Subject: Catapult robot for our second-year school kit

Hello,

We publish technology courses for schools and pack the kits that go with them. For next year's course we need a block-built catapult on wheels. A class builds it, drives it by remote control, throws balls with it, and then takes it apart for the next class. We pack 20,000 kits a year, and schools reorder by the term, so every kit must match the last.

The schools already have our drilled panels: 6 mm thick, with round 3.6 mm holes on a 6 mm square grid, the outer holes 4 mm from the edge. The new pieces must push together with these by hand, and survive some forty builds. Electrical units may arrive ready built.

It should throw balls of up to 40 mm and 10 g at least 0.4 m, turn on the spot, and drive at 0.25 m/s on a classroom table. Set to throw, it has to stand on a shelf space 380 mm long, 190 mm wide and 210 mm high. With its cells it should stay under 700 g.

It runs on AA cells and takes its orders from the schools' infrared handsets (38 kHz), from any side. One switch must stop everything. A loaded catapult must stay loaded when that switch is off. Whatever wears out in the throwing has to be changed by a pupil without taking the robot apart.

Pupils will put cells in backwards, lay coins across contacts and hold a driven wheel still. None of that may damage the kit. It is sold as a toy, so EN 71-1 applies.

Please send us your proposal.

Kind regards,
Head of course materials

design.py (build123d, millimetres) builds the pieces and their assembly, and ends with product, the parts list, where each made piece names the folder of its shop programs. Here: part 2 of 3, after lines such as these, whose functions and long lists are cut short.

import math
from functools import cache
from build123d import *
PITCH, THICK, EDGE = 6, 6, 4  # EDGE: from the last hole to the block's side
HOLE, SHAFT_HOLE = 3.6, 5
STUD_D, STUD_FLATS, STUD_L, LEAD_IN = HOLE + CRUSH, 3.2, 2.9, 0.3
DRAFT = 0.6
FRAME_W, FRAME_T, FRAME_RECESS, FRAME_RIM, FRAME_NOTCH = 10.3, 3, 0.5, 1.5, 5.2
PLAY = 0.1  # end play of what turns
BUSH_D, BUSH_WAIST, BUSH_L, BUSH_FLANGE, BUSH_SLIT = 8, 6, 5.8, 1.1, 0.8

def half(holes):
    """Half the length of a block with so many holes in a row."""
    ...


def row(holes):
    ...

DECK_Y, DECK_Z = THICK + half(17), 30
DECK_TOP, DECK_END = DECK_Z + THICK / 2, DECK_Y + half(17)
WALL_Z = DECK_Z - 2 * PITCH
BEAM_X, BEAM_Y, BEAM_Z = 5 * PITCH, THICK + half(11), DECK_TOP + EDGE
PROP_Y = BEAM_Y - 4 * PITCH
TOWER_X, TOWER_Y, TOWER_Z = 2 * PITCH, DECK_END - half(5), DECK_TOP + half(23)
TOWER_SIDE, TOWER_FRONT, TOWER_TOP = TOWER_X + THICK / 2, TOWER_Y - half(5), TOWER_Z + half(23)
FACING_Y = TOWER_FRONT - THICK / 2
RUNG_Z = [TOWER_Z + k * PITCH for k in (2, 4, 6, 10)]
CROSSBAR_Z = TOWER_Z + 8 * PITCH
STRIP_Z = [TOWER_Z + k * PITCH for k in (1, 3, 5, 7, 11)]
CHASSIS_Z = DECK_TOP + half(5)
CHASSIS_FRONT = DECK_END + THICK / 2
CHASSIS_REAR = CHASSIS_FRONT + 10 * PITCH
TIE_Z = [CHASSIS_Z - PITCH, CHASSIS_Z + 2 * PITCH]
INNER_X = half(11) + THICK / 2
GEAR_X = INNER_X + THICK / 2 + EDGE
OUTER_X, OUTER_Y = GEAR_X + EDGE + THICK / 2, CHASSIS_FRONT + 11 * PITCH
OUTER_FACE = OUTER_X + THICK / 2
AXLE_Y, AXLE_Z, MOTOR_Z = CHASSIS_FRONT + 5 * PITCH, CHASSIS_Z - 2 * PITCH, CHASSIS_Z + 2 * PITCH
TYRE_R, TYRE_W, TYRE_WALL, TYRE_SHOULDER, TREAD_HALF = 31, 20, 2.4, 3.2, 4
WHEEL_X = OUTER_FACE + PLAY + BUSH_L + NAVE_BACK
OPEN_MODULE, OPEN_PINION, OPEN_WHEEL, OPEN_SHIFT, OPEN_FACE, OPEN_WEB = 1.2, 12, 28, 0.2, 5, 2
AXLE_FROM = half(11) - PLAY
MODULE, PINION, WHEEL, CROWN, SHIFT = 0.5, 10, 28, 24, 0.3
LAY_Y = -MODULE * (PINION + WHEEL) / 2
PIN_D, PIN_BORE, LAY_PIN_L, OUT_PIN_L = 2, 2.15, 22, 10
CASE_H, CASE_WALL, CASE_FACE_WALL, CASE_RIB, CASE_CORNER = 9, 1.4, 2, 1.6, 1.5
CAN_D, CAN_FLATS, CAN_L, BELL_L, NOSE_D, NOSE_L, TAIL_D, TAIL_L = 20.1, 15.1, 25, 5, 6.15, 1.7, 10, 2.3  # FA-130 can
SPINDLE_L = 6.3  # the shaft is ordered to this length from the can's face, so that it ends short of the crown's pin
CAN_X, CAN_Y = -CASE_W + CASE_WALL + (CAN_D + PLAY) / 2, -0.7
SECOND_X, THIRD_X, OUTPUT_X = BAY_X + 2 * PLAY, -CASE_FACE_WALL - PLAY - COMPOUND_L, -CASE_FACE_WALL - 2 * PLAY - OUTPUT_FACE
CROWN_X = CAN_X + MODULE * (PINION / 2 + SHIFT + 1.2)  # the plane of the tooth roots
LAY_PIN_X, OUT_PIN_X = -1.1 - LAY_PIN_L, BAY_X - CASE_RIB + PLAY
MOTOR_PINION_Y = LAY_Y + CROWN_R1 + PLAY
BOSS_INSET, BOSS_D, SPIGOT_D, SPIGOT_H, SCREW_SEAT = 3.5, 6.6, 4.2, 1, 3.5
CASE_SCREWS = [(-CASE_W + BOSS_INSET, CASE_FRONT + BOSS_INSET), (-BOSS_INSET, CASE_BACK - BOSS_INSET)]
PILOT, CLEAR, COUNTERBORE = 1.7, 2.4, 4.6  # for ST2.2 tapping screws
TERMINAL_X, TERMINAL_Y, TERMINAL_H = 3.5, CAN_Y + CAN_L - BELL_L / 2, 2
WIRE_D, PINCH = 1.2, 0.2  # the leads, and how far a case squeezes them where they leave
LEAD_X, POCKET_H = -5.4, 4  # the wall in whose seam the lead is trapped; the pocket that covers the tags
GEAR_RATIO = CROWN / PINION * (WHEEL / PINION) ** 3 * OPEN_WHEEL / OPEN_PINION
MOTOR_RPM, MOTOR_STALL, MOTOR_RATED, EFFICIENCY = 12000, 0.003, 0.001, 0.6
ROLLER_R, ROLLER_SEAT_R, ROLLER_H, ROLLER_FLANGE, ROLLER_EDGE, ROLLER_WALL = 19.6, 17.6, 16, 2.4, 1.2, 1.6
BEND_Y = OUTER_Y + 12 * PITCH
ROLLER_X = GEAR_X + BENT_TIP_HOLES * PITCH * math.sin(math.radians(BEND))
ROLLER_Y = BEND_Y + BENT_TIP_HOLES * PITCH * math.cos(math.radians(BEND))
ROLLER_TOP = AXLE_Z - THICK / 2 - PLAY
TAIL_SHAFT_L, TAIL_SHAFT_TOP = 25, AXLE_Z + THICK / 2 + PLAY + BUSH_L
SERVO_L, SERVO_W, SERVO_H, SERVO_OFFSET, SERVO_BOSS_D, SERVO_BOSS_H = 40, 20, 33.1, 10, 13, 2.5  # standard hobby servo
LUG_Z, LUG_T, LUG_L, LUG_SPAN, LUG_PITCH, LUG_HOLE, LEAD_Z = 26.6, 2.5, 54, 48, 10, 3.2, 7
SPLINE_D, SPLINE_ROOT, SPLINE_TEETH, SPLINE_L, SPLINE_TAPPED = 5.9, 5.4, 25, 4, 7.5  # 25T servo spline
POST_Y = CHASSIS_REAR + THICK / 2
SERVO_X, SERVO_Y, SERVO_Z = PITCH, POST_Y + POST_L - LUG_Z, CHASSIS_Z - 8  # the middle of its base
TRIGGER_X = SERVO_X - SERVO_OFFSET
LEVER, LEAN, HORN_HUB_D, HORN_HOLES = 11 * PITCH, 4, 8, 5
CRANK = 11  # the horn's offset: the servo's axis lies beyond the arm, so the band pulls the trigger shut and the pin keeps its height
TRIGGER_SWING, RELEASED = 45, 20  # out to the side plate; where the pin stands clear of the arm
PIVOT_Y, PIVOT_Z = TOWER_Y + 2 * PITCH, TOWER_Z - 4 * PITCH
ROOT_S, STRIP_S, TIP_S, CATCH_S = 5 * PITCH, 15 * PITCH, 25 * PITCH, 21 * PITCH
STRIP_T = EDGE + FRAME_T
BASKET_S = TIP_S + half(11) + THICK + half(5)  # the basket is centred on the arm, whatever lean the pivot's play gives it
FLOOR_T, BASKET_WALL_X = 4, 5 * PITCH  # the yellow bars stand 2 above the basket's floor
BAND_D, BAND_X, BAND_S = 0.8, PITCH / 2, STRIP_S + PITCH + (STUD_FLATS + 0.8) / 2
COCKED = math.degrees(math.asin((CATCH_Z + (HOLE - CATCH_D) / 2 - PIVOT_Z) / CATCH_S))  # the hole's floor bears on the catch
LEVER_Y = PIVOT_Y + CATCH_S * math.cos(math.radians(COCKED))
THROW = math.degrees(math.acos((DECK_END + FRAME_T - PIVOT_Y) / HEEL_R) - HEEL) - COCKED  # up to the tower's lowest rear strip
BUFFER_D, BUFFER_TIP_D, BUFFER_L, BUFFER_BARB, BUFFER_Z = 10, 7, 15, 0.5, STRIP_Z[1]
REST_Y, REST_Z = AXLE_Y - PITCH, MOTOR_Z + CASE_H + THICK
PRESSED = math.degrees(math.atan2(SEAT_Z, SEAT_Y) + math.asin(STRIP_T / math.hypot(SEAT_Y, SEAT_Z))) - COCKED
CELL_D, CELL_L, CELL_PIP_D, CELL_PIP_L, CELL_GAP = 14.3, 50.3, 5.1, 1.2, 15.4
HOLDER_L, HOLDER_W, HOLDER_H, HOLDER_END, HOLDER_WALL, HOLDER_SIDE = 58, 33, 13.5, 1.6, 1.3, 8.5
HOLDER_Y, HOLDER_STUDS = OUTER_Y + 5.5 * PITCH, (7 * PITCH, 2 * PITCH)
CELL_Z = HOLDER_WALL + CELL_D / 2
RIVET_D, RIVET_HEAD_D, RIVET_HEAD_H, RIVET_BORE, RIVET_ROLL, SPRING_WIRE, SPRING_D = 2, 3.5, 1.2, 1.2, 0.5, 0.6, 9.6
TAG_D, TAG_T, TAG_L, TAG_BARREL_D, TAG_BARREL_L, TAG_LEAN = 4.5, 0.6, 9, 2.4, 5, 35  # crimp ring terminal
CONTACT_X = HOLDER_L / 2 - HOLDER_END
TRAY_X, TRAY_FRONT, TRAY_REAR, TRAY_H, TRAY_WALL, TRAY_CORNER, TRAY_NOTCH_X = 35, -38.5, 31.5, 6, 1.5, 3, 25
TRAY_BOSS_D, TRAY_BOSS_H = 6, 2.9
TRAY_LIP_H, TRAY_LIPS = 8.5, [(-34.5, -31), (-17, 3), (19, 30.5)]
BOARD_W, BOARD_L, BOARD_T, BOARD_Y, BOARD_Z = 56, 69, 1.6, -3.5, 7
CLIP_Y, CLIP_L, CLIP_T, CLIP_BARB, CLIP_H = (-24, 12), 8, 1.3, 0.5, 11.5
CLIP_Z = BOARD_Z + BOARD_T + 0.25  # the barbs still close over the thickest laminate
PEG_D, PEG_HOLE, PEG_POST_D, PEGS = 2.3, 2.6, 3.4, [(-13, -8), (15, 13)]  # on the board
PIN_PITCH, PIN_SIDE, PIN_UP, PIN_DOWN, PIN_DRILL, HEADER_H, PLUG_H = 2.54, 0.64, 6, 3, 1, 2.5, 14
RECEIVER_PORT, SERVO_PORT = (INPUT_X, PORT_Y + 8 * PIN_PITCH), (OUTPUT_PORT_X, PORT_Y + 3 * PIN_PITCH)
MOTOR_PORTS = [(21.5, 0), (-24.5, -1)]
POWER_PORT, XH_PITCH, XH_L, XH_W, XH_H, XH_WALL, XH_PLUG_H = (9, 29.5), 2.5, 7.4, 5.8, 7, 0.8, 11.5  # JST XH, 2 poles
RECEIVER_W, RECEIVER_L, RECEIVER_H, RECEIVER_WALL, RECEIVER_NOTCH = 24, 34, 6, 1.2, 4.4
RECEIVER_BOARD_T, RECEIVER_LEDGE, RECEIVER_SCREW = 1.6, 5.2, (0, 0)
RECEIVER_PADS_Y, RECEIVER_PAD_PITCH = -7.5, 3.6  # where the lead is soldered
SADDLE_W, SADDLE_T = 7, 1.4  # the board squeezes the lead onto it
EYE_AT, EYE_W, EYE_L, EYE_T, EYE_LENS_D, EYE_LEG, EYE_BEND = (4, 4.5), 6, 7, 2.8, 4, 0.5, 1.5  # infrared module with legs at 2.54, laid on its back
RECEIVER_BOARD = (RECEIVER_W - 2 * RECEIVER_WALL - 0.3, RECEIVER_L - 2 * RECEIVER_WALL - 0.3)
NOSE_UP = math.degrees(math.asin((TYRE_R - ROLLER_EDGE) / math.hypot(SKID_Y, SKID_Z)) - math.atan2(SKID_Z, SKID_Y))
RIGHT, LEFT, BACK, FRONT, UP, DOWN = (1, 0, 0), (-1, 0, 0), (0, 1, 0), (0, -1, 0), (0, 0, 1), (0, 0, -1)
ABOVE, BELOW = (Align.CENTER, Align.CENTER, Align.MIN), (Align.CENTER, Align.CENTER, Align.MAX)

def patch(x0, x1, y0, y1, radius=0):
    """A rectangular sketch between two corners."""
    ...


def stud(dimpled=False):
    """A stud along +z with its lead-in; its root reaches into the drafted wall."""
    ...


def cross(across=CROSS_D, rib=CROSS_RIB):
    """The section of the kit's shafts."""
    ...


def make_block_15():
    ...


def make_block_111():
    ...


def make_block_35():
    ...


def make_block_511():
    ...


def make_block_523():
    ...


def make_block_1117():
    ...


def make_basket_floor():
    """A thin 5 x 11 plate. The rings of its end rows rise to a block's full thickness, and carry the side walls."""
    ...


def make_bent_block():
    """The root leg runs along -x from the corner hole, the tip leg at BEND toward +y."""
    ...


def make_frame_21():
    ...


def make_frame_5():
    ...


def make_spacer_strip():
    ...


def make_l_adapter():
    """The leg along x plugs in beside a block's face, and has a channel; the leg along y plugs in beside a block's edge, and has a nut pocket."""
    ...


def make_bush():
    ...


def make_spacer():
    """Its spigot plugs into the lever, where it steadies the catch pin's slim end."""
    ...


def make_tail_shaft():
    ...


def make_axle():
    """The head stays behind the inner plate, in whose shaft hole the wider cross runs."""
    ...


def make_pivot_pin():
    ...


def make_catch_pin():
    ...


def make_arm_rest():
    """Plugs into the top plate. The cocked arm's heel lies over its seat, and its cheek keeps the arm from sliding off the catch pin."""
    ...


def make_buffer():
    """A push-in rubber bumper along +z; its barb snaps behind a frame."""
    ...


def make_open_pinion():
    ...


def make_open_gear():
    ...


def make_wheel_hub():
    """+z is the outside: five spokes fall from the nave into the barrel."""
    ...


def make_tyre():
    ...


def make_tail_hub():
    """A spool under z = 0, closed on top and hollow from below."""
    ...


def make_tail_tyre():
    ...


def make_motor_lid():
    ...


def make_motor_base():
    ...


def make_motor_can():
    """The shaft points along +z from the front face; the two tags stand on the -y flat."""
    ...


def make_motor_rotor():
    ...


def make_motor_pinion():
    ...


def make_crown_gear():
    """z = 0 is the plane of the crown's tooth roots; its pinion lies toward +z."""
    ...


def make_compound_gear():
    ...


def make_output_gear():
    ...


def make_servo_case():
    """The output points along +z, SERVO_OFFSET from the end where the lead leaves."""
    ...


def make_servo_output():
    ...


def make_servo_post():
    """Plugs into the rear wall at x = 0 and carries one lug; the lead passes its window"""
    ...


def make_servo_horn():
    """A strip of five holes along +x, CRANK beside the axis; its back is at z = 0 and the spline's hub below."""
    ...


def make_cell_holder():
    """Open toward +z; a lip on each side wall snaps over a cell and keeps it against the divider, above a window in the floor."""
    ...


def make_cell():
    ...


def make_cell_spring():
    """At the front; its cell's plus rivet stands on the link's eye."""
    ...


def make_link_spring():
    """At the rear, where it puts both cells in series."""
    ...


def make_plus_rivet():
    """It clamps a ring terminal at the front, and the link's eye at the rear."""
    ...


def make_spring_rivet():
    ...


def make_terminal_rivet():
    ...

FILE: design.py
def make_ring_terminal():
    """The ring lies on z = 0; the barrel along +x is crimped on the lead's strands and insulation."""
    with BuildPart() as part:
        with BuildSketch():
            Circle(TAG_D / 2)
            add(patch(0, TAG_L - TAG_BARREL_L + 0.5, -0.8, 0.8))
            Circle(RIVET_D / 2 + PLAY, mode=Mode.SUBTRACT)
        extrude(amount=TAG_T)
        with Locations(Plane((TAG_L, 0, TAG_BARREL_D / 2 + PLAY), z_dir=LEFT)):
            Cylinder(TAG_BARREL_D / 2, TAG_BARREL_L, align=ABOVE)
            Cylinder(WIRE_D / 2, TAG_BARREL_L / 2, align=ABOVE, mode=Mode.SUBTRACT)
    return part.part


# ---- Controller and receiver
def tray_outline():
    with BuildSketch() as outline:
        add(patch(-TRAY_X, TRAY_X, TRAY_FRONT, half(11), TRAY_CORNER))
        add(patch(-TRAY_NOTCH_X, TRAY_NOTCH_X, TRAY_REAR, half(13)), mode=Mode.SUBTRACT)
    return outline.sketch


def tray_windows():
    """Openings in the floor under the clips' barbs."""
    inner = BOARD_W / 2 + PLAY
    with BuildSketch() as sketch:
        for side in (1, -1):
            for y in CLIP_Y:
                add(patch(side * (inner - 1.6), side * (inner + PLAY), y - CLIP_L / 2, y + CLIP_L / 2))
    return sketch.sketch


def make_tray():
    inner = BOARD_W / 2 + PLAY
    rails = [(side * BEAM_X, y) for side in (1, -1) for y in row(11)[::2]]
    floor = [(a, TRAY_FRONT + EDGE - 0.4) for a in row(9)[::2]] + [(side * PITCH, PROP_Y - BEAM_Y) for side in (1, -1)]
    with BuildPart() as part:
        extrude(tray_outline(), amount=TRAY_LIP_H, taper=DRAFT)
        with BuildSketch(Plane.XY.offset(TRAY_WALL)):
            add(tray_outline())
            offset(amount=-TRAY_WALL, kind=Kind.INTERSECTION)
        extrude(amount=TRAY_LIP_H, taper=-DRAFT, mode=Mode.SUBTRACT)
        extrude(Pos(Z=BOARD_Z) * patch(-inner - 0.4, inner + 0.4, -half(15), half(15)), amount=TRAY_LIP_H, mode=Mode.SUBTRACT)
        for (_, y0), (y1, _) in zip(TRAY_LIPS, TRAY_LIPS[1:]):
            extrude(Pos(Z=TRAY_H) * patch(-TRAY_X - 1, TRAY_X + 1, y0, y1), amount=TRAY_LIP_H, mode=Mode.SUBTRACT)
        with BuildSketch(Plane.XY.offset(TRAY_WALL)):
            with Locations(*rails, *floor):
                Circle(TRAY_BOSS_D / 2)
            for x, y in rails:
                add(patch(x, math.copysign(TRAY_X - 1, x), y - 1.5, y + 1.5))
        extrude(amount=TRAY_BOSS_H - TRAY_WALL)
        with Locations(*rails, *floor):
            Cylinder(HOLE / 2, TRAY_BOSS_H, align=ABOVE, mode=Mode.SUBTRACT)
        with Locations(*[(a, b + BOARD_Y) for a, b in PEGS]):
            Cone(PEG_POST_D / 2 + PLAY, PEG_POST_D / 2, BOARD_Z, align=ABOVE)
            Cylinder(PEG_D / 2, CLIP_Z, align=ABOVE)
        for y in CLIP_Y:
            with BuildPart():
                with BuildSketch(Plane.XZ.offset(-y)):
                    Polygon(*[(inner + a, z) for a, z in ((-CLIP_BARB - PLAY, TRAY_WALL), (CLIP_T + 0.2, TRAY_WALL), (CLIP_T, CLIP_H), (0.4, CLIP_H),
                                                          (-CLIP_BARB - PLAY, CLIP_Z + 0.6))], align=None)
                extrude(amount=CLIP_L / 2, both=True)
                extrude(patch(0, TRAY_X, y - CLIP_L / 2, y + CLIP_L / 2), amount=CLIP_H, taper=DRAFT, mode=Mode.INTERSECT)
                mirror(about=Plane.YZ)
        extrude(tray_windows(), amount=CLIP_Z, taper=DRAFT, mode=Mode.SUBTRACT)
    return part.part


def port_pins(at, poles, pitch=PIN_PITCH, along_y=False):
    steps = [(k - (poles - 1) / 2) * pitch for k in range(poles)]
    return [(at[0], at[1] + s) if along_y else (at[0] + s, at[1]) for s in steps]


def make_main_board():
    pins = port_pins(RECEIVER_PORT, 3) + port_pins(SERVO_PORT, 3) + port_pins(POWER_PORT, 2, XH_PITCH)
    pins += [pin for at in MOTOR_PORTS for pin in port_pins(at, 2, along_y=True)]
    with BuildPart() as part:
        with BuildSketch():
            RectangleRounded(BOARD_W, BOARD_L, 1)
            with Locations(*PEGS):
                Circle(PEG_HOLE / 2, mode=Mode.SUBTRACT)
            with Locations(*pins):
                Circle(PIN_DRILL / 2, mode=Mode.SUBTRACT)
        extrude(amount=BOARD_T)
    return part.part


def header(poles):
    """2.54 mm pin header, standing on z = 0."""
    with BuildPart() as part:
        Box(poles * PIN_PITCH - 0.1, PIN_PITCH - 0.1, HEADER_H, align=ABOVE)
        with Locations((0, 0, -PIN_DOWN)), GridLocations(PIN_PITCH, 0, poles, 1):
            Box(PIN_SIDE, PIN_SIDE, PIN_DOWN + HEADER_H + PIN_UP, align=ABOVE)
    return part.part


def plug(poles):
    """2.54 mm crimp housing, with a latch window for each contact."""
    with BuildPart() as part:
        Box(poles * PIN_PITCH, PIN_PITCH - 0.04, PLUG_H, align=ABOVE)
        with GridLocations(PIN_PITCH, 0, poles, 1):
            Box(PIN_SIDE - 0.02, PIN_SIDE - 0.02, PIN_UP + 0.5, align=ABOVE, mode=Mode.SUBTRACT)
            with Locations((0, -PIN_PITCH / 2, PLUG_H / 2 - 1.5)):
                Box(1.4, 0.9, 2.5, mode=Mode.SUBTRACT)
    return part.part


def make_port_header():
    return header(3)


def make_motor_header():
    return header(2)


def make_port_plug():
    return plug(3)


def make_motor_plug():
    return plug(2)


def make_power_socket():
    with BuildPart() as part:
        Box(XH_L, XH_W, XH_H, align=ABOVE)
        with Locations((0, 0, 2)):
            Box(XH_L - 2 * XH_WALL, XH_W - 2 * XH_WALL, XH_H, align=ABOVE, mode=Mode.SUBTRACT)
        with Locations((0, XH_W / 2, 2)):
            Box(1.5, 2 * XH_WALL + 1, XH_H, align=ABOVE, mode=Mode.SUBTRACT)
        with GridLocations(XH_PITCH, 0, 2, 1):
            Box(PIN_SIDE, PIN_SIDE, PIN_DOWN, align=BELOW)
    return part.part


def make_power_plug():
    with BuildPart() as part:
        Box(XH_L - 2 * XH_WALL + 0.02, XH_W - 2 * XH_WALL + 0.02, XH_PLUG_H - 2, align=ABOVE)
        with Locations((0, XH_W / 2 - XH_WALL, 0)):
            Box(1.3, 2 * XH_WALL, XH_H - 2, align=ABOVE)
        with Locations((0, 0, XH_PLUG_H - 2)):
            Box(XH_L, XH_W - 1, 1, align=BELOW)
    return part.part


def make_receiver_case():
    x, y = RECEIVER_W / 2, RECEIVER_L / 2
    with BuildPart() as part:
        extrude(patch(-x, x, -y, y, 0.6), amount=RECEIVER_H, taper=DRAFT)
        for inset, z in ((RECEIVER_WALL, RECEIVER_LEDGE), (RECEIVER_WALL + 0.8, RECEIVER_WALL)):
            extrude(Pos(Z=z) * patch(inset - x, x - inset, inset - y, y - inset, 0.5), amount=RECEIVER_H, taper=-DRAFT, mode=Mode.SUBTRACT)
        extrude(Pos(Z=RECEIVER_WALL) * patch(-RECEIVER_NOTCH / 2, RECEIVER_NOTCH / 2, -y - 1, 3 - y), amount=RECEIVER_H, taper=-DRAFT, mode=Mode.SUBTRACT)
        with BuildSketch(Plane.XY.offset(RECEIVER_WALL)):
            add(patch(-SADDLE_W / 2, SADDLE_W / 2, RECEIVER_WALL + 0.5 - y, RECEIVER_WALL + 0.5 + SADDLE_T - y))
        extrude(amount=RECEIVER_LEDGE - WIRE_D + PINCH - RECEIVER_WALL, taper=DRAFT)
        with Locations(RECEIVER_SCREW):
            Cone(COUNTERBORE / 2 + PLAY, COUNTERBORE / 2, RECEIVER_LEDGE, align=ABOVE)
            Hole(PILOT / 2)
        with Locations(Rot(X=180)), GridLocations(2 * PITCH, 4 * PITCH, 2, 2):
            add(stud())
    return part.part


def make_receiver_board():
    with BuildPart() as part:
        with BuildSketch():
            RectangleRounded(*RECEIVER_BOARD, 1)
            with Locations(RECEIVER_SCREW):
                Circle(CLEAR / 2, mode=Mode.SUBTRACT)
            with Locations(*port_pins(EYE_AT, 3)):
                Circle(PIN_DRILL / 2, mode=Mode.SUBTRACT)
        extrude(amount=RECEIVER_BOARD_T)
    return part.part


def make_infrared_module():
    """It lies on z = 0 with its lens up; its legs are bent down at y = 0."""
    with BuildPart() as part:
        extrude(patch(-EYE_W / 2, EYE_W / 2, EYE_BEND, EYE_BEND + EYE_L, LEAD_IN), amount=EYE_T)
        with Locations((0, EYE_BEND + EYE_L - EYE_LENS_D / 2 - EYE_LEG, EYE_T)):
            Sphere(EYE_LENS_D / 2)
        with GridLocations(PIN_PITCH, 0, 3, 1), Locations((0, -EYE_LEG / 2, EYE_T / 2)):
            Box(EYE_LEG, EYE_BEND + EYE_LEG, EYE_LEG, align=(Align.CENTER, Align.MIN, Align.MAX))
            Box(EYE_LEG, EYE_LEG, EYE_T / 2 + RECEIVER_BOARD_T + 1, align=(Align.CENTER, Align.MIN, Align.MAX))
    return part.part


# ---- Band and fasteners
def on_arm(x, s, t):
    """A point of the cocked arm on the model's grid."""
    return (Pos(0, PIVOT_Y, PIVOT_Z) * Rot(X=COCKED) * Pos(x, s, t)).position


BAND_OVER = (0, DECK_END + FRAME_T + BAND_D / 4, STRIP_Z[3] + (FRAME_W + BAND_D) / 2)


def make_band():
    """One loop: a cow hitch on the crossbar, then over a rear strip, and under the arm behind a stud."""
    # Its section of 1.6 x 1.1 is drawn round, at its stretched thickness
    r, x = BAND_D / 2, (FRAME_W + BAND_D) / 2
    front, back, top, bottom = FACING_Y - THICK / 2 - r, TOWER_FRONT + r, CROSSBAR_Z + EDGE + r, CROSSBAR_Z - EDGE - r
    turn = lambda side: [(BAND_X + side * (r + 0.05), y, z) for y, z in ((back, bottom), (front, bottom), (front, top), (back, top))]
    strand = lambda side: [(BAND_X + side * (3 * r + 0.15), back + 1, top + BAND_D), *turn(side), (side * 2.5, DECK_END - 1, BAND_OVER[2]), (side * 2.6, *BAND_OVER[1:]),
                           on_arm(side * x, BAND_S - 15, STRIP_T), on_arm(side * x, BAND_S, -STRIP_T - r)]
    path = [Vector(p) for p in [*strand(1), *strand(-1)[::-1]]]
    with BuildPart() as part:
        for a, b in zip(path, path[1:] + path[:1]):
            with Locations(Plane(a, z_dir=b - a)):
                Cylinder(r, (b - a).length, align=ABOVE)
        with Locations(*path):
            Sphere(r + 0.04)
    return part.part


def pan_screw(d, length, head_d, head_h, point):
    with BuildPart() as part:
        Cylinder(head_d / 2, head_h, align=ABOVE)
        fillet(part.edges().sort_by(Axis.Z)[-1], head_h / 2)
        Cylinder(d / 2, length - point, align=BELOW)
        with Locations((0, 0, point - length)):
            Cone(max(d / 2 - point / 2, 0.2), d / 2, point, align=BELOW)
        extrude(Pos(Z=head_h) * cross(head_d * 0.55, d / 4), amount=-head_h / 2, mode=Mode.SUBTRACT)
    return part.part


def make_case_screw():
    return pan_screw(2.2, 9.5, 4.2, 1.8, 1.76)


def make_board_screw():
    return pan_screw(2.2, 6.5, 4.2, 1.8, 1.76)


def make_lug_screw():
    return pan_screw(2.9, 9.5, 5.5, 2.4, 2.3)


def make_horn_screw():
    return pan_screw(2.5, 8, 5, 2.1, 0.3)


def dowel(length):
    with BuildPart() as part:
        Cylinder(PIN_D / 2, length, align=ABOVE)
        chamfer(part.edges().filter_by(GeomType.CIRCLE), 0.2)
    return part.part


def make_lay_pin():
    return dowel(LAY_PIN_L)


def make_output_pin():
    return dowel(OUT_PIN_L)


# ---- Places
SIDES = (1, -1)  # of each pair the right-hand copy comes first
GRID = Pos(0, 0, TYRE_R) * Rot(X=-NOSE_UP) * Pos(0, -AXLE_Y, -AXLE_Z)


def put(at, x=RIGHT, y=BACK, on=GRID):
    """A place, with the directions of the piece's own x and y."""
    return on * Plane(at, x_dir=x, z_dir=Vector(x).cross(Vector(y))).location


def out(side):
    return (side, 0, 0)


def facing(at, side, on=GRID):
    """A place whose z points to that side."""
    return put(at, (0, side, 0), UP, on)


def point(at, on=GRID):
    return list((on * Pos(at)).position)


def way(direction, on=GRID):
    return list(Vector(point(direction, on)) - on.position)


ARM = GRID * Pos(0, PIVOT_Y, PIVOT_Z) * Rot(X=COCKED)
SERVO = put((TRIGGER_X, SERVO_Y, SERVO_Z), LEFT, UP)
TRIGGER = GRID * Pos(TRIGGER_X, LEVER_Y, SERVO_Z) * Rot(Y=LEAN)
MOTORS = [put((side * half(11), AXLE_Y, MOTOR_Z), out(side), (0, side, 0)) for side in SIDES]
HOLDERS = [put((side * OUTER_FACE, HOLDER_Y, CHASSIS_Z), BACK, (0, 0, side)) for side in SIDES]
ENDS = [(holder, end) for holder in HOLDERS for end in SIDES]  # the end at which a cell has its plus pole
RIVET_X, LOW_CELL, HIGH_CELL = OUTER_FACE + CELL_Z, CHASSIS_Z - CELL_GAP / 2, CHASSIS_Z + CELL_GAP / 2
TAGS = [Pos(side * RIVET_X, HOLDER_Y - HOLDER_L / 2, z) * Rot(Y=side * lean) * Plane((0, 0, 0), DOWN, FRONT).location  # on the grid: the lower one, then the upper
        for side in SIDES for z, lean in ((LOW_CELL, 0), (HIGH_CELL, TAG_LEAN))]
TRAY = put((0, BEAM_Y, BEAM_Z + EDGE))
BOARD = TRAY * Pos(0, BOARD_Y, BOARD_Z)
RECEIVER = put((0, TOWER_Y, TOWER_TOP + THICK))
PORTS = [BOARD * Pos(*at, BOARD_T) for at in (RECEIVER_PORT, SERVO_PORT)]
MOTOR_PLUGS = [BOARD * Pos(*at, BOARD_T) * Rot(Z=90) for at in MOTOR_PORTS]
POWER = BOARD * Pos(*POWER_PORT, BOARD_T)
RECEIVER_TOP = RECEIVER * Pos(*RECEIVER_SCREW, RECEIVER_LEDGE + RECEIVER_BOARD_T)


# ---- Leads
def lead(colours, d, path, ends=None):
    """Wires side by side through points of the grid; three more numbers at a point say which way they lie apart. ends: each wire's own last points."""
    spots, wires, apart = [Vector(p[:3]) for p in path], [[] for _ in colours], None
    for i, spot in enumerate(spots):
        along = heading(spots, i)
        if len(path[i]) > 3:
            apart = Vector(path[i][3:])
        width = max(apart.length, 1) * d if len(path[i]) > 3 else d
        apart = (apart - along * apart.dot(along)).normalized()
        for k, wire in enumerate(wires):
            wire.append((spot + apart * width * (k - (len(colours) - 1) / 2), along))
    for wire, end in zip(wires, ends or []):
        own = [wire[-1][0], *map(Vector, end)]
        wire += [(own[i], heading(own, i)) for i in range(1, len(own))]
    return [{"d": d, "finish": f"{colour} plastic", "through": [["frame", point(spot), way(along)] for spot, along in wire]} for colour, wire in zip(colours, wires)]


def heading(spots, i):
    """The way that a wire runs at one of its points."""
    before, spot, after = spots[max(i - 1, 0)], spots[i], spots[min(i + 1, len(spots) - 1)]
    return sum(((b - a).normalized() for a, b in ((before, spot), (spot, after)) if a != b), Vector()).normalized()


def in_motor(side, x, y, z):
    return (side * (half(11) + x), AXLE_Y + side * y, MOTOR_Z + z)


def on_board(at, height):
    return (at[0], at[1] + BEAM_Y + BOARD_Y, BEAM_Z + EDGE + BOARD_Z + BOARD_T + height)


FAN = PIN_PITCH / WIRE_D
PLUG_TOP = HEADER_H + PLUG_H
TAG_Z = -CAN_FLATS / 2 - TERMINAL_H
LEAD_Y = SERVO_Y + LEAD_Z
SADDLE_Z = TOWER_TOP + THICK + RECEIVER_LEDGE - (WIRE_D - PINCH) / 2

RECEIVER_LEAD = [
    (*on_board(RECEIVER_PORT, PLUG_TOP), -FAN, 0, 0), (*on_board(RECEIVER_PORT, PLUG_TOP + 4), -FAN, 0, 0), (-26.5, 27, 83, -1, 0, 0), (-33, 28, 98),
    (-36, 29, 115), (-35, 32, 126, -0.5, 0, -1), (-32.5, 40.5, 132.5), (-27.5, 50, 135, 0, 0, -1), (-19.5, 48, 137.5, 0, 0, -1), (-20, 39, 143.5, 0, 0, -1),
    (-28.5, 42, 148.5, 0, 0, -1), (-27.5, 52, 147, 0, 0, -1), (-18, 52.5, 146.5, 0, 0, -1), (-16, 44, 154, 0, 0, -1), (-24.5, 48, 160, 0, 0, -1),
    (-24.5, 58.5, 158, 0, 0, -1), (-15, 57, 154.5, 0, 0, -1), (-17.5, 47.5, 155, 0, 0, -1), (-27.5, 48, 161, 0, 0, -1), (-30, 56, 169, 0, 0, -1),
    (-22, 62, 176), (-10, 64, 183), (-1.5, 70, 184, -1, 0.4, -0.5), (0, 76.5, SADDLE_Z, -1, 0, 0), (0, 80.3, SADDLE_Z, -1, 0, 0), (0, 83.5, SADDLE_Z - 0.3, -2, 0, 0),
    (0, TOWER_Y + RECEIVER_PADS_Y, TOWER_TOP + THICK + RECEIVER_LEDGE, -RECEIVER_PAD_PITCH / WIRE_D, 0, 0)]
SERVO_LEAD = [
    (*on_board(SERVO_PORT, PLUG_TOP), -FAN, 0, 0), (19.3, 16.3, 70.3, -1.6, 0, 0), (19.7, 22, 74, -1, 0, 1), (20.5, 42, 75, 0, 0, 1), (21.5, 65, 77), (22, 86, 76.5),
    (22.5, 100, 72.5), (22, 113, 71.5, -1, 0, 1), (22, 120.3, 64, -1, 0, 0), (22, 120.3, 54), (22, 127, 45), (17, 146, 43), (0, 158, 36), (-11, 166, 31.6), (-12, 175, 31.4, -1, 0, 0),
    (-15, 183, 30.5), (-23, LEAD_Y - 1, 31, 0, 1, 0), (-27, LEAD_Y, 36), (-23, LEAD_Y, SERVO_Z - 0.3), (-19, LEAD_Y, SERVO_Z), (SERVO_X - SERVO_L / 2 - 1, LEAD_Y, SERVO_Z, 0, 1, 0)]


def into_motor(side):
    """Through the notch in the seam, and down past the can into the pocket."""
    return [(*in_motor(side, x, TERMINAL_Y, z), 0, -1, 0) for x, z in ((LEAD_X + 0.3, 0), (LEAD_X - CASE_WALL, 0), (-9.4, -1.2), (-10.6, -5), (-11.7, -9), (-15, TAG_Z - 0.8))]


def motor_tags(side):
    """The front wire ends on the near tag, and the other passes under it to the far one."""
    near, far = [[in_motor(side, CAN_X + TERMINAL_X, TERMINAL_Y, TAG_Z)],
                 [in_motor(side, CAN_X + 1, TERMINAL_Y + 0.6, TAG_Z - 1.2), in_motor(side, CAN_X - TERMINAL_X, TERMINAL_Y, TAG_Z)]]
    return [far, near][::side]


RIGHT_MOTOR_LEAD = [
    (*on_board(MOTOR_PORTS[0], PLUG_TOP), 0, FAN, 0), (24, 37.5, 72, 0.2, 1.7, -0.4), (29.5, 40.5, 74, -0.8, 1, -0.2), (36.5, 51, 67.5), (39, 57, 52), (40, 61.5, 32), (40.3, 64.5, 19.5), (40.3, 70.5, 17.5),
    (40, 75.5, 23), (39, 80, 50), (37.5, 86, 67), (35, 98, 75), (31, 112, 72.5), (29.5, 120.3, 64, 1, 0, 0), (29.5, 120.3, 54), (30, 129, 47.5), (31.5, 146, 46, 0.4, 0, 1),
    (32, 159, 46.5, 0, 0, 1), (32.4, 164.6, 52, 0, -1, 0), (32.6, 164.8, 57), (31.4, 164.8, 60), *into_motor(1)]
LEFT_MOTOR_LEAD = [
    (*on_board(MOTOR_PORTS[1], PLUG_TOP), 0, FAN, 0), (-20.5, 36.7, 72, 0.6, 1.9, -0.6), (-17, 41.5, 73, -1.6, 1.8, -1.2), (-19.5, 50.5, 68, -1, 0, 0), (-33, 61, 60), (-39, 69, 47), (-41, 77, 37), (-40, 86, 43), (-36, 95, 62), (-32, 103, 71),
    (-31.5, 112, 72.5, -0.5, 0, -1), (-32.4, 119, 70, 0, -0.7, -1), (-32.6, 121.2, 65, 0, -1, 0), (-31.4, 121.2, 62), *into_motor(-1)]


def out_of_tag(tag):
    """From within a ring terminal's barrel, straight out of it."""
    return [tuple((tag * Pos(x, 0, TAG_BARREL_D / 2 + PLAY)).position) for x in (TAG_L - TAG_BARREL_L / 2, TAG_L + 0.5)]


def battery_lead(side, start):
    """From the power plug past the tower and close under the side plates to one holder's lower terminal. It threads no hole, so the holders come off with their leads."""
    x = 16.6 + side * 0.9
    return [(*on_board((POWER_PORT[0] - side * XH_PITCH / 2, POWER_PORT[1]), XH_PLUG_H), 1, 0, 0), *start, (x, 113, 69.5), (x, 120.3, 62), (x, 120.3, 52), (x, 127, 42), (x, 135, 39.5),
            (14 + side * 4, 145, 38.5), (7 + side * 13, 155, 37), (side * 23.5, 165, 33), (side * 24.5, 173, 31), (side * 31, 178.3, 30.3), (side * 44, 178.5, 31.5),
            (side * 53, 178.8, 30), (side * 59, 181, 28.2), *out_of_tag(TAGS[1 - side])[::-1]]


PLUS_LEAD = battery_lead(1, [(9.5, 66.3, 65.5), (16, 68, 71), (21, 77, 72.5), (19.5, 90, 70.5), (18, 102, 69.5)])
MINUS_LEAD = battery_lead(-1, [(12.5, 66.5, 64), (18, 69, 67), (22, 77, 63), (19.5, 86, 67), (17, 100, 67.5)])
SERIES_HALF = [*out_of_tag(TAGS[1]), (55.7, 181.5, 44), (55.8, 181.3, 35), (52.5, 181.2, 31.4), (44, 181, 31.6), (30, 180.5, 30.3), (16, 179.5, 28.6)]
SERIES_LEAD = [*[(*at, 0, 1, 0) for at in SERIES_HALF], *[(-x, y, z, 0, 1, 0) for x, y, z in SERIES_HALF[::-1]]]


if __name__ == "__main__":
    block_15, block_111, block_511, block_523 = make_block_15(), make_block_111(), make_block_511(), make_block_523()
    frame_21, frame_5, adapter, bent_block, bush = make_frame_21(), make_frame_5(), make_l_adapter(), make_bent_block(), make_bush()
    axle, open_pinion, open_gear, wheel_hub, tyre = make_axle(), make_open_pinion(), make_open_gear(), make_wheel_hub(), make_tyre()
    tail_shaft, tail_hub, tail_tyre, post = make_tail_shaft(), make_tail_hub(), make_tail_tyre(), make_servo_post()
    base, lid, can, rotor, pinion = make_motor_base(), make_motor_lid(), make_motor_can(), make_motor_rotor(), make_motor_pinion()
    crown, compound, output, lay_pin, output_pin = make_crown_gear(), make_compound_gear(), make_output_gear(), make_lay_pin(), make_output_pin()
    holder, cell, spring, plus_rivet, spring_rivet = make_cell_holder(), make_cell(), make_cell_spring(), make_plus_rivet(), make_spring_rivet()
    port_header, port_plug, motor_header, motor_plug = make_port_header(), make_port_plug(), make_motor_header(), make_motor_plug()
    link_spring, terminal_rivet, terminal = make_link_spring(), make_terminal_rivet(), make_ring_terminal()
    case_screw, lug_screw = make_case_screw(), make_lug_screw()

    assembly = Compound(children=[
        put((0, DECK_Y, DECK_Z), FRONT, LEFT) * make_block_1117(),  # Block 1117-1
        put((0, THICK / 2, WALL_Z), RIGHT, DOWN) * block_511,  # Block 511-1
        put((0, THICK / 2, WALL_Z - half(5) - FRAME_T / 2)) * frame_21,  # Frame 21-1
        *[put((s * 4 * PITCH, THICK, DECK_Z - THICK / 2), DOWN, BACK) * adapter for s in SIDES],  # L adapter
        *[put((s * BEAM_X, BEAM_Y, BEAM_Z), FRONT, UP) * block_111 for s in SIDES],  # Block 111
        put((0, PROP_Y, BEAM_Z), RIGHT, DOWN) * block_15,  # Block 15-1

        *[put((s * TOWER_X, TOWER_Y, TOWER_Z), UP, BACK) * block_523 for s in SIDES],  # Block 523
        put((0, FACING_Y, TOWER_Z - 5 * PITCH), UP, RIGHT) * block_511,  # Block 511-2
        *[put((0, FACING_Y, z), RIGHT, UP) * block_15 for z in RUNG_Z],  # Block 15
        put((0, FACING_Y, CROSSBAR_Z), RIGHT, DOWN) * block_111,  # Block 111-3
        put((0, TOWER_FRONT + EDGE, TOWER_TOP + THICK / 2), RIGHT, FRONT) * block_15,  # Block 15-6
        put((0, TOWER_Y + PITCH, TOWER_TOP + THICK / 2), LEFT, FRONT) * make_block_35(),  # Block 35-1
        *[put((0, DECK_END + FRAME_T / 2, z), RIGHT, UP) * frame_5 for z in STRIP_Z],  # Frame 5
        put((0, DECK_END + FRAME_T, BUFFER_Z), RIGHT, DOWN) * make_buffer(),  # Buffer-1
        *[put((s * TOWER_SIDE, TOWER_FRONT + EDGE, DECK_TOP), out(s), UP) * adapter for s in SIDES],  # L adapter
        *[put((s * TOWER_SIDE, TOWER_FRONT, CROSSBAR_Z), out(s), BACK) * adapter for s in SIDES],  # L adapter
        *[put((s * TOWER_SIDE, DECK_END, z), out(s), FRONT) * adapter for z in TIE_Z for s in SIDES],  # L adapter

        *[put((0, y, CHASSIS_Z), RIGHT, DOWN) * block_511 for y in (CHASSIS_FRONT, CHASSIS_REAR)],  # Block 511
        *[put((s * INNER_X, AXLE_Y, CHASSIS_Z), FRONT, DOWN) * block_511 for s in SIDES],  # Block 511
        *[put((s * GEAR_X, y, CHASSIS_Z), UP, out(s)) * block_15 for y in (CHASSIS_FRONT, CHASSIS_REAR) for s in SIDES],  # Block 15
        *[put((s * OUTER_X, OUTER_Y, CHASSIS_Z), FRONT, DOWN) * block_523 for s in SIDES],  # Block 523
        put((0, AXLE_Y, MOTOR_Z + CASE_H + THICK / 2)) * block_511,  # Block 511-7
        put((0, REST_Y, REST_Z)) * make_arm_rest(),  # Arm rest-1

        *[m * base for m in MOTORS],  # Motor base
        *[m * lid for m in MOTORS],  # Motor lid
        *[put((*at, -SCREW_SEAT), RIGHT, FRONT, m) * case_screw for m in MOTORS for at in CASE_SCREWS],  # Case screw
        *[put((CAN_X, CAN_Y, 0), RIGHT, UP, m) * can for m in MOTORS],  # Motor can
        *[put((CAN_X, CAN_Y, 0), RIGHT, UP, m) * rotor for m in MOTORS],  # Motor rotor
        *[put((CAN_X, MOTOR_PINION_Y, 0), RIGHT, UP, m) * pinion for m in MOTORS],  # Motor pinion
        *[facing((LAY_PIN_X, LAY_Y, 0), 1, m) * lay_pin for m in MOTORS],  # Lay pin
        *[facing((OUT_PIN_X, 0, 0), 1, m) * output_pin for m in MOTORS],  # Output pin
        *[facing((CROWN_X, LAY_Y, 0), 1, m) * crown for m in MOTORS],  # Crown gear
        *[facing(at, 1, m) * compound for at in ((SECOND_X, 0, 0), (THIRD_X, LAY_Y, 0)) for m in MOTORS],  # Compound gear
        *[facing((OUTPUT_X, 0, 0), 1, m) * output for m in MOTORS],  # Output gear

        *[facing((s * GEAR_X, AXLE_Y, MOTOR_Z), s) * open_pinion for s in SIDES],  # Open pinion
        *[facing((s * GEAR_X, AXLE_Y, AXLE_Z), s) * open_gear for s in SIDES],  # Open gear
        *[facing((s * AXLE_FROM, AXLE_Y, AXLE_Z), s) * axle for s in SIDES],  # Axle

        *[facing((s * (OUTER_FACE + PLAY), AXLE_Y, AXLE_Z), s) * bush for s in SIDES],  # Bush
        *[facing((s * WHEEL_X, AXLE_Y, AXLE_Z), s) * wheel_hub for s in SIDES],  # Wheel hub
        *[facing((s * WHEEL_X, AXLE_Y, AXLE_Z), s) * tyre for s in SIDES],  # Tyre

        *[put((s * GEAR_X, BEND_Y, AXLE_Z), BACK, out(s)) * bent_block for s in SIDES],  # Bent block
        *[put((s * ROLLER_X, ROLLER_Y, TAIL_SHAFT_TOP - TAIL_SHAFT_L)) * tail_shaft for s in SIDES],  # Tail shaft
        *[put((s * ROLLER_X, ROLLER_Y, TAIL_SHAFT_TOP - BUSH_L)) * bush for s in SIDES],  # Bush
        *[put((s * ROLLER_X, ROLLER_Y, ROLLER_TOP)) * tail_hub for s in SIDES],  # Tail hub
        *[put((s * ROLLER_X, ROLLER_Y, ROLLER_TOP - ROLLER_H / 2)) * tail_tyre for s in SIDES],  # Tail tyre

        *[h * holder for h in HOLDERS],  # Cell holder
        *[facing((e * CONTACT_X - (e > 0) * SPRING_WIRE, e * CELL_GAP / 2, CELL_Z), -e, h) * plus_rivet for h, e in ENDS],  # Plus rivet
        *[facing((-CONTACT_X, CELL_GAP / 2, CELL_Z), 1, h) * spring for h in HOLDERS],  # Cell spring
        *[facing((CONTACT_X, -CELL_GAP / 2, CELL_Z), -1, h) * link_spring for h in HOLDERS],  # Link spring
        *[facing((SPRING_WIRE - CONTACT_X, CELL_GAP / 2, CELL_Z), 1, h) * terminal_rivet for h in HOLDERS],  # Terminal rivet
        *[facing((CONTACT_X - SPRING_WIRE, -CELL_GAP / 2, CELL_Z), -1, h) * spring_rivet for h in HOLDERS],  # Spring rivet
        *[GRID * tag * terminal for tag in TAGS],  # Ring terminal
        *[facing((e * (CONTACT_X - RIVET_HEAD_H - CELL_L) - (e > 0) * SPRING_WIRE, e * CELL_GAP / 2, CELL_Z), e, h) * cell for h, e in ENDS],  # Cell

        *[put((SERVO_X + s * LUG_SPAN / 2, POST_Y, SERVO_Z), BACK, UP) * post for s in SIDES],  # Servo post
        SERVO * make_servo_case(),  # Servo case-1
        *[SERVO * Pos(s * LUG_SPAN / 2 - SERVO_OFFSET, t * LUG_PITCH / 2, LUG_Z + LUG_T) * lug_screw for s in SIDES for t in SIDES],  # Lug screw
        put((0, SERVO_Y + SERVO_H + SERVO_BOSS_H - LEVER_Y, 0), UP, RIGHT, TRIGGER) * make_servo_output(),  # Servo output-1
        put((0, -EDGE, 0), UP, RIGHT, TRIGGER) * make_servo_horn(),  # Servo horn-1
        put((0, -EDGE, 0), UP, RIGHT, TRIGGER) * make_horn_screw(),  # Horn screw-1
        put((CRANK, 0, LEVER - 5 * PITCH), UP, FRONT, TRIGGER) * block_111,  # Block 111-4
        facing((CRANK + THICK / 2, 0, LEVER), -1, TRIGGER) * make_catch_pin(),  # Catch pin-1
        facing((CRANK - THICK / 2, 0, LEVER), -1, TRIGGER) * make_spacer(),  # Spacer-1

        facing((-TOWER_SIDE, PIVOT_Y, PIVOT_Z), 1) * make_pivot_pin(),  # Pivot pin-1
        *[facing((x, PIVOT_Y, PIVOT_Z), 1) * bush for x in (-THICK / 2 - PLAY - BUSH_L, THICK / 2 + PLAY, TOWER_SIDE + PLAY)],  # Bush
        *[put((0, y, 0), BACK, DOWN, ARM) * block_111 for y in (ROOT_S, TIP_S)],  # Block 111
        *[put((0, STRIP_S, s * (EDGE + FRAME_T / 2)), BACK, LEFT, ARM) * frame_21 for s in SIDES],  # Frame 21
        put((0, STRIP_S, 0), BACK, DOWN, ARM) * block_15,  # Block 15-11
        put((0, STRIP_S + PITCH, -STRIP_T - BAND_D - EDGE), BACK, UP, ARM) * block_15,  # Block 15-12
        *[put((s * THICK / 2, TIP_S + half(11), 0), out(s), FRONT, ARM) * adapter for s in SIDES],  # L adapter
        *[put((0, BASKET_S - s * (half(5) + THICK / 2), 0), RIGHT, DOWN, ARM) * block_111 for s in SIDES],  # Block 111
        put((0, BASKET_S, 0), RIGHT, FRONT, ARM) * make_basket_floor(),  # Basket floor-1
        *[put((s * BASKET_WALL_X, BASKET_S, THICK / 2 + EDGE), BACK, UP, ARM) * block_15 for s in SIDES],  # Block 15
        put((0, BASKET_S + half(5) + THICK / 2, EDGE + FRAME_T / 2), on=ARM) * make_spacer_strip(),  # Spacer strip-1
        put((0, BASKET_S + half(5) + THICK / 2, STRIP_T + EDGE), RIGHT, UP, ARM) * block_15,  # Block 15-15
        GRID * make_band(),  # Band-1

        TRAY * make_tray(),  # Tray-1
        BOARD * make_main_board(),  # Main board-1
        *[at * port_header for at in PORTS],  # Port header
        *[at * Pos(Z=HEADER_H) * port_plug for at in PORTS],  # Port plug
        *[at * motor_header for at in MOTOR_PLUGS],  # Motor header
        *[at * Pos(Z=HEADER_H) * motor_plug for at in MOTOR_PLUGS],  # Motor plug
        POWER * make_power_socket(),  # Power socket-1
        POWER * Pos(Z=2) * make_power_plug(),  # Power plug-1
        RECEIVER * make_receiver_case(),  # Receiver case-1
        RECEIVER * Pos(Z=RECEIVER_LEDGE) * make_receiver_board(),  # Receiver board-1
        RECEIVER * Pos(*EYE_AT, RECEIVER_LEDGE + RECEIVER_BOARD_T) * make_infrared_module(),  # Infrared module-1
        RECEIVER_TOP * make_board_screw(),  # Board screw-1
    ])

    def copies(piece, *numbers):
        return [f"{piece}-{n}" for n in numbers]

    def made(name, material, finish):
        return {name: {"folder": name.lower().replace(" ", "_"), "material": material, "finish": finish}}

    def rivets(name, length):
        return {name: {"bought": f"semi-tubular oval-head brass rivet, {RIVET_D} mm, {length} long", "material": "brass", "finish": "brass", "grams": 0.15, "set": True}}

    def joined(how, host, *guests):
        return [[guest, host, how] for guest in guests]

    def step(names, direction=UP, travel=12, on=GRID):
        return {"put": [names] if isinstance(names, str) else names, "from": way(direction, on), "travel": travel}

    def first(name):
        return {"put": [name]}

    def group(name, *steps):
        return {"group": name, "steps": list(steps)}

    def hinge(name, at, axis, on=GRID, **more):
        return {"name": name, "type": "hinge", "on": "frame", "moves": name, "at": point(at, on), "axis": way(axis, on), **more}

    BLACK, BLUE, NAVY, YELLOW, RED = "#1a1a1c plastic", "#2b94e0 plastic", "#2a66c4 plastic", "#f7ad32 plastic", "#d62c42 plastic"
    GREEN, WHITE, GREY, IVORY = "#82d6a0 plastic", "#ececec plastic", "#a4a8ac plastic", "#e4e2da plastic"
    ACETAL, GLASS_NYLON = "acetal (POM)", "PA6-GF30"
    MOTOR = f"brushed DC motor, size 130, 6 V 12000 rpm, 0.9 A stalled, knurled short shaft 2 x {SPINDLE_L}, closed end cap"
    SERVO_UNIT = "standard hobby servo 40 x 20, 4.8 to 6 V, 0.28 N m, 25T spline"

    bodies, joins, joints, couples, drives, order = {"frame": []}, [], [], [], [], []
    for n, s, hand, motor, seat in zip((1, 2), SIDES, ("right", "left"), MOTORS, HOLDERS):
        own = lambda piece, skip=0: f"{piece}-{n + skip}"
        inner, outer, tower, pair = own("Block 511", 4), own("Block 523", 2), own("Block 523"), (2 * n - 1, 2 * n)
        uprights, ties = [own("Block 15", 6), own("Block 15", 8)], [own("L adapter", 6), own("L adapter", 8)]
        bodies |= {
            f"{hand} wheel": [own("Axle"), own("Open gear"), own("Bush"), own("Wheel hub"), own("Tyre")],
            f"{hand} output": [own("Output gear"), own("Output pin"), own("Open pinion")],
            f"{hand} third gear": [own("Compound gear", 2)],
            f"{hand} second gear": [own("Compound gear")],
            f"{hand} crown": [own("Crown gear")],
            f"{hand} rotor": [own("Motor rotor"), own("Motor pinion")],
            f"{hand} tail wheel": [own("Tail shaft"), own("Bush", 2), own("Tail hub"), own("Tail tyre")]}
        joints += [
            hinge(f"{hand} wheel", (s * INNER_X, AXLE_Y, AXLE_Z), RIGHT),
            hinge(f"{hand} output", (0, 0, 0), out(s), motor),
            hinge(f"{hand} third gear", (THIRD_X, LAY_Y, 0), out(s), motor),
            hinge(f"{hand} second gear", (SECOND_X, 0, 0), out(s), motor),
            hinge(f"{hand} crown", (CROWN_X, LAY_Y, 0), out(s), motor),
            hinge(f"{hand} rotor", (CAN_X, CAN_Y, 0), (0, s, 0), motor),
            hinge(f"{hand} tail wheel", (s * ROLLER_X, ROLLER_Y, AXLE_Z), UP)]
        couples += [{"follows": f"{hand} {follows}", "drive": f"{hand} {drive}", "ratio": ratio, "between": between} for follows, drive, ratio, between in (
            ("output", "wheel", -OPEN_WHEEL / OPEN_PINION, [own("Open pinion"), own("Open gear")]),
            ("third gear", "output", -WHEEL / PINION, [own("Compound gear", 2), own("Output gear")]),
            ("second gear", "third gear", -WHEEL / PINION, [own("Compound gear"), own("Compound gear", 2)]),
            ("crown", "second gear", -WHEEL / PINION, [own("Crown gear"), own("Compound gear")]),
            ("rotor", "crown", -CROWN / PINION, [own("Motor pinion"), own("Crown gear")]))]
        drives.append({"joint": f"{hand} wheel", "by": [own("Motor can"), own("Motor rotor")], "speed": round(6 * MOTOR_RPM / GEAR_RATIO),
                       "rated": round(MOTOR_RATED * GEAR_RATIO * EFFICIENCY, 2), "peak": round(MOTOR_STALL * GEAR_RATIO * EFFICIENCY, 2)})
        joins += [
            *joined("press", own("L adapter"), "Block 1117-1", "Block 511-1"),
            *joined("press", own("Block 111"), "Block 1117-1", "Tray-1"),
            *joined("press", tower, "Block 1117-1", "Block 511-2", "Block 511-3", "Block 111-3", "Block 35-1", *copies("Block 15", 2, 3, 4, 5, 6),
                    *copies("Frame 5", 1, 2, 3, 4, 5), own("L adapter", 2), own("L adapter", 4), *ties),
            [own("L adapter", 2), "Block 1117-1", "press"], [own("L adapter", 4), "Block 111-3", "press"],
            *joined("press", "Block 511-3", *ties),
            *joined("press", inner, "Block 511-3", "Block 511-4", *uprights, own("Motor base")),
            *joined("press", outer, *uprights, own("Bent block"), own("Cell holder")),
            [own("Motor lid"), "Block 511-7", "press"], *joined("press", own("Output gear"), own("Open pinion"), own("Output pin")),
            [own("Motor pinion"), own("Motor rotor"), "press"],  # on the shaft's knurl, which is drawn plain
            *joined("press", own("Axle"), own("Open gear"), own("Bush"), own("Wheel hub")),
            *joined("press", own("Tail shaft"), own("Bush", 2), own("Tail hub")),
            [own("Tyre"), own("Wheel hub"), "snap"], [own("Tail tyre"), own("Tail hub"), "press"],  # both are stretched over a flange and grip the seat behind it
            *joined("snap", own("Cell holder"), *copies("Cell", *pair)),
            [own("Servo post"), "Block 511-4", "press"],
            *joined("press", own("L adapter", 10), "Block 111-6", "Block 111-7"),
            *joined("press", own("Frame 21", 1), "Block 111-5", "Block 111-6", "Block 15-11"),
            *joined("press", "Basket floor-1", own("Block 111", 6), own("Block 15", 12)),
            *joined("solder", "Main board-1", own("Port header"), own("Motor header")),
            [own("Port plug"), own("Port header"), "press"], [own("Motor plug"), own("Motor header"), "press"]]
        order += [
            group(f"{hand} motor", first(own("Motor can")), step(own("Motor rotor"), FRONT, 30, motor), step(own("Motor pinion"), FRONT, 8, motor)),
            group(f"{hand} lay shaft", first(own("Lay pin")), step(own("Crown gear"), LEFT, 20, motor), step(own("Compound gear", 2), RIGHT, 8, motor)),
            group(f"{hand} output shaft", first(own("Output gear")), step(own("Output pin"), LEFT, 5, motor), step(own("Compound gear"), LEFT, 8, motor)),
            # One shaft at a time is laid into the base's flared seats; its gears roll into mesh as it sinks
            group(f"{hand} gearmotor", first(own("Motor base")), step(f"@{hand} lay shaft", UP, 20), step(f"@{hand} output shaft", UP, 20), step(f"@{hand} motor", UP, 20),
                  step(own("Motor lid"), UP, 20), step(copies("Case screw", *pair), DOWN, 18)),
            group(f"{hand} drive wheel", first(own("Wheel hub")), step(own("Tyre"), out(s), 25)),
            group(f"{hand} flat wheel", first(own("Tail hub")), step(own("Tail tyre"), DOWN, 18), step(own("Tail shaft"), UP, 18)),
            group(f"{hand} tail", first(own("Bent block")), step(f"@{hand} flat wheel", DOWN, 15), step(own("Bush", 2), UP, 8)),
            group(f"{hand} holder", first(own("Cell holder")), step([own("Cell spring"), own("Link spring")], UP, 15, seat), step(copies("Ring terminal", *pair), FRONT, 5),
                  # The rivets are drawn as set; they go in straight and are then rolled over
                  step([f"Plus rivet-{pair[0]}", own("Spring rivet")], FRONT, 8), step([f"Plus rivet-{pair[1]}", own("Terminal rivet")], BACK, 8)),
            group(f"{hand} side", first(inner), step(f"@{hand} gearmotor", out(-s), 25), step(own("Axle"), out(-s), 48), step(own("Open gear"), out(s), 42),
                  step(own("Open pinion"), out(s), 16), step(uprights, out(s), 5), step(outer, out(s), 35), step(own("Bush"), out(s), 26),
                  step(f"@{hand} drive wheel", out(s), 22), step(f"@{hand} holder", out(s), 5), step(f"@{hand} tail", out(-s), 5)),
            group(f"{hand} tower side", first(tower), step([own("L adapter", 2), own("L adapter", 4), *ties], out(s), 5))]

    bodies |= {
        "arm": [*copies("Block 111", 5, 6, 7, 8), *copies("Frame 21", 2, 3), *copies("Block 15", 11, 12, 13, 14, 15), *copies("L adapter", 11, 12), "Basket floor-1", "Spacer strip-1"],
        "trigger": ["Servo output-1", "Servo horn-1", "Horn screw-1", "Block 111-4", "Catch pin-1", "Spacer-1"]}
    joints += [
        # Once the arm has flown, the servo could also swing inward of the latched place
        hinge("trigger", (TRIGGER_X, SERVO_Y + SERVO_H, SERVO_Z), BACK, range=[0, TRIGGER_SWING]),
        hinge("arm", (0, PIVOT_Y, PIVOT_Z), RIGHT, range=[PRESSED, THROW], after={"trigger": RELEASED}, holds_by=["Catch pin-1", "Block 111-6"])]
    drives.append({"joint": "trigger", "by": ["Servo case-1", "Servo output-1"], "rated": 0.14, "peak": 0.28, "speed": 270})
    joins += [
        *joined("press", "Block 511-1", "Block 1117-1", "Frame 21-1"), *joined("press", "Block 15-1", "Block 1117-1", "Tray-1"),
        *joined("press", "Receiver case-1", "Block 15-6", "Block 35-1"),
        *joined("press", "Pivot pin-1", "Block 523-2", *copies("Bush", 5, 6, 7)),
        *joined("press", "Servo horn-1", "Servo output-1", "Block 111-4"), *joined("press", "Block 111-4", "Catch pin-1", "Spacer-1"),
        ["Spacer-1", "Catch pin-1", "press"], ["Arm rest-1", "Block 511-7", "press"], ["Buffer-1", "Frame 5-2", "snap"],
        ["Block 15-12", "Frame 21-3", "press"], *joined("press", "Spacer strip-1", "Block 111-8", "Block 15-15"),
        ["Main board-1", "Tray-1", "snap"], ["Power socket-1", "Main board-1", "solder"], ["Power plug-1", "Power socket-1", "press"],
        ["Infrared module-1", "Receiver board-1", "solder"]]
    order += [
        group("servo", first("Servo case-1"), step("Servo output-1", BACK), step(copies("Servo post", 1, 2), FRONT, 30), step(copies("Lug screw", 1, 2, 3, 4), BACK),
              step("Servo horn-1", BACK), step("Horn screw-1", BACK), step("Block 111-4", BACK), step("Spacer-1", LEFT, 5, TRIGGER)),
        group("chassis", first("@right side"), step(copies("Block 511", 3, 4), LEFT, 5), step("@left side", LEFT, 5), step("Block 511-7", UP, 5), step("Arm rest-1", UP, 5),
              step("@servo", BACK, 5)),
        group("basket", first("Basket floor-1"), step("Block 111-7", FRONT, 5, ARM), step("Block 111-8", BACK, 5, ARM), step(copies("Block 15", 13, 14), UP, 5, ARM),
              step("Spacer strip-1", UP, 5, ARM), step("Block 15-15", UP, 5, ARM)),
        group("boom", first("Frame 21-3"), step([*copies("Block 111", 5, 6), "Block 15-11"], UP, 5, ARM), step("Frame 21-2", UP, 5, ARM),
              step("L adapter-11", RIGHT, 5), step("L adapter-12", LEFT, 5), step("@basket", BACK, 5, ARM)),
        group("buffer strip", first("Frame 5-2"), step("Buffer-1", BACK, 8)),
        # The pivot pin is pressed into one side, and all that it carries is threaded on before the tower is closed
        group("tower", first("@left tower side"), step("Pivot pin-1", LEFT, 38), step("Bush-5", RIGHT, 32), step("@boom", RIGHT, 26), step("Bush-6", RIGHT, 20),
              step("@right tower side", RIGHT, 14), step("Bush-7", RIGHT, 8), step(["Block 511-2", *copies("Block 15", 2, 3, 4, 5)], FRONT, 5), step("Block 111-3", FRONT, 5),
              step(copies("Frame 5", 1, 3, 4, 5), BACK, 5), step("@buffer strip", BACK, 8), step(["Block 15-6", "Block 35-1"], UP, 5)),
        group("controller", first("Main board-1"), step([*copies("Port header", 1, 2), *copies("Motor header", 1, 2), "Power socket-1"], UP, 5)),
        group("eye", first("Receiver board-1"), step("Infrared module-1", UP, 5)),
        group("receiver", first("Receiver case-1"), step("@eye", UP, 5), step("Board screw-1", UP, 8)),
        first("Block 1117-1"), step(copies("L adapter", 1, 2), DOWN, 5), step("Block 511-1", FRONT, 5), step("Frame 21-1", DOWN, 5),
        step([*copies("Block 111", 1, 2), "Block 15-1"], UP, 5), step("@tower", UP, 5), step("@chassis", BACK, 5),
        step("Catch pin-1", RIGHT, 28, TRIGGER),
        {"put": ["Band-1"], "in_place": "tied"},  # hitched on the crossbar, led back through the tower and drawn over the basket
        step("Block 15-12", DOWN, 5, ARM),  # the band's keeper, and the only block that comes off to change it
        step("Tray-1", UP, 5), step("@controller", UP, 10), step("@receiver", UP, 5),
        step([*copies("Port plug", 1, 2), *copies("Motor plug", 1, 2), "Power plug-1"], UP, 8),
        *[step(f"Cell-{n}", side, 16) for n, side in enumerate((RIGHT, RIGHT, LEFT, LEFT), 1)]]

    product = {
        "name": "Block-built mobile catapult",
        "yearly": 20000,
        "pieces": {
            **made("Block 15", "ABS", BLUE), **made("Block 111", "ABS", YELLOW), **made("Block 35", "ABS", GREEN), **made("Block 511", "ABS", BLACK),
            **made("Block 523", "ABS", BLACK), **made("Block 1117", "ABS", BLACK), **made("Bent block", "ABS", YELLOW), **made("Frame 21", "ABS", RED),
            **made("Frame 5", "ABS", RED), **made("Basket floor", "ABS", BLACK), **made("Spacer strip", "ABS", BLACK), **made("L adapter", "ABS", NAVY),
            **made("Bush", "HDPE", WHITE), **made("Spacer", "HDPE", RED), **made("Axle", GLASS_NYLON, BLACK), **made("Tail shaft", GLASS_NYLON, BLACK),
            **made("Pivot pin", GLASS_NYLON, BLACK), **made("Catch pin", GLASS_NYLON, BLACK), **made("Open pinion", "PA6", IVORY), **made("Open gear", ACETAL, IVORY),
            **made("Wheel hub", "ABS", GREY), **made("Tyre", "rubber NR", "#3c3e41 rubber"), **made("Tail hub", "ABS", WHITE), **made("Tail tyre", "rubber NR", "#262628 rubber"),
            **made("Motor base", "ABS", BLACK), **made("Motor lid", "ABS", BLACK), **made("Motor pinion", "PA6", WHITE), **made("Crown gear", ACETAL, WHITE),
            **made("Compound gear", ACETAL, WHITE), **made("Output gear", ACETAL, WHITE), **made("Servo post", "ABS", BLACK), **made("Servo horn", "ABS", RED),
            **made("Arm rest", "ABS", BLACK), **made("Cell holder", "ABS", BLACK), **made("Receiver case", "ABS", BLACK),
            **made("Tray", "PC", "#8c8684 plastic"),  # smoky and half clear
            **made("Main board", "FR4", "#d8203c plastic"), **made("Receiver board", "FR4", "#d8203c plastic"),
            "Motor can": {"bought": MOTOR, "material": "steel", "finish": "zinc steel", "grams": 17},
            "Motor rotor": {"bought": MOTOR, "material": "steel", "finish": "steel", "grams": 0.8},
            "Servo case": {"bought": SERVO_UNIT, "material": "ABS", "finish": BLACK, "grams": 36},
            "Servo output": {"bought": SERVO_UNIT, "material": "PA6", "finish": WHITE, "grams": 1,
                             "threads": [{"male": False, "d": 2.5, "pitch": 0.45, "from": [0, 0, SPLINE_L], "to": [0, 0, SPLINE_L - SPLINE_TAPPED]}]},
            "Case screw": {"bought": "TAPPING 2.2x9.5"},
            "Board screw": {"bought": "TAPPING 2.2x6.5", "finish": "blackened steel"},
            "Lug screw": {"bought": "TAPPING 2.9x9.5"},
            "Horn screw": {"bought": "ISO7045 M2.5x8"},
            "Lay pin": {"bought": f"ISO2338 2x{LAY_PIN_L}"},
            "Output pin": {"bought": f"ISO2338 2x{OUT_PIN_L}"},
            **rivets("Plus rivet", 4), **rivets("Spring rivet", 4), **rivets("Terminal rivet", 4.5),
            "Ring terminal": {"bought": "crimp ring terminal M2 with insulation grip, 0.3 mm2, 5 A", "material": "brass", "finish": "tin", "grams": 0.2},
            "Cell spring": {"bought": "conical battery contact spring for AA, 8 mm free", "material": "spring steel", "finish": "nickel", "grams": 0.2, "flexible": True},
            "Link spring": {"bought": "conical battery contact spring for AA with series link, 8 mm free", "material": "spring steel", "finish": "nickel", "grams": 0.25, "flexible": True},
            "Cell": {"bought": "CELL AA", "finish": "#202022 paint", "grams": 23},
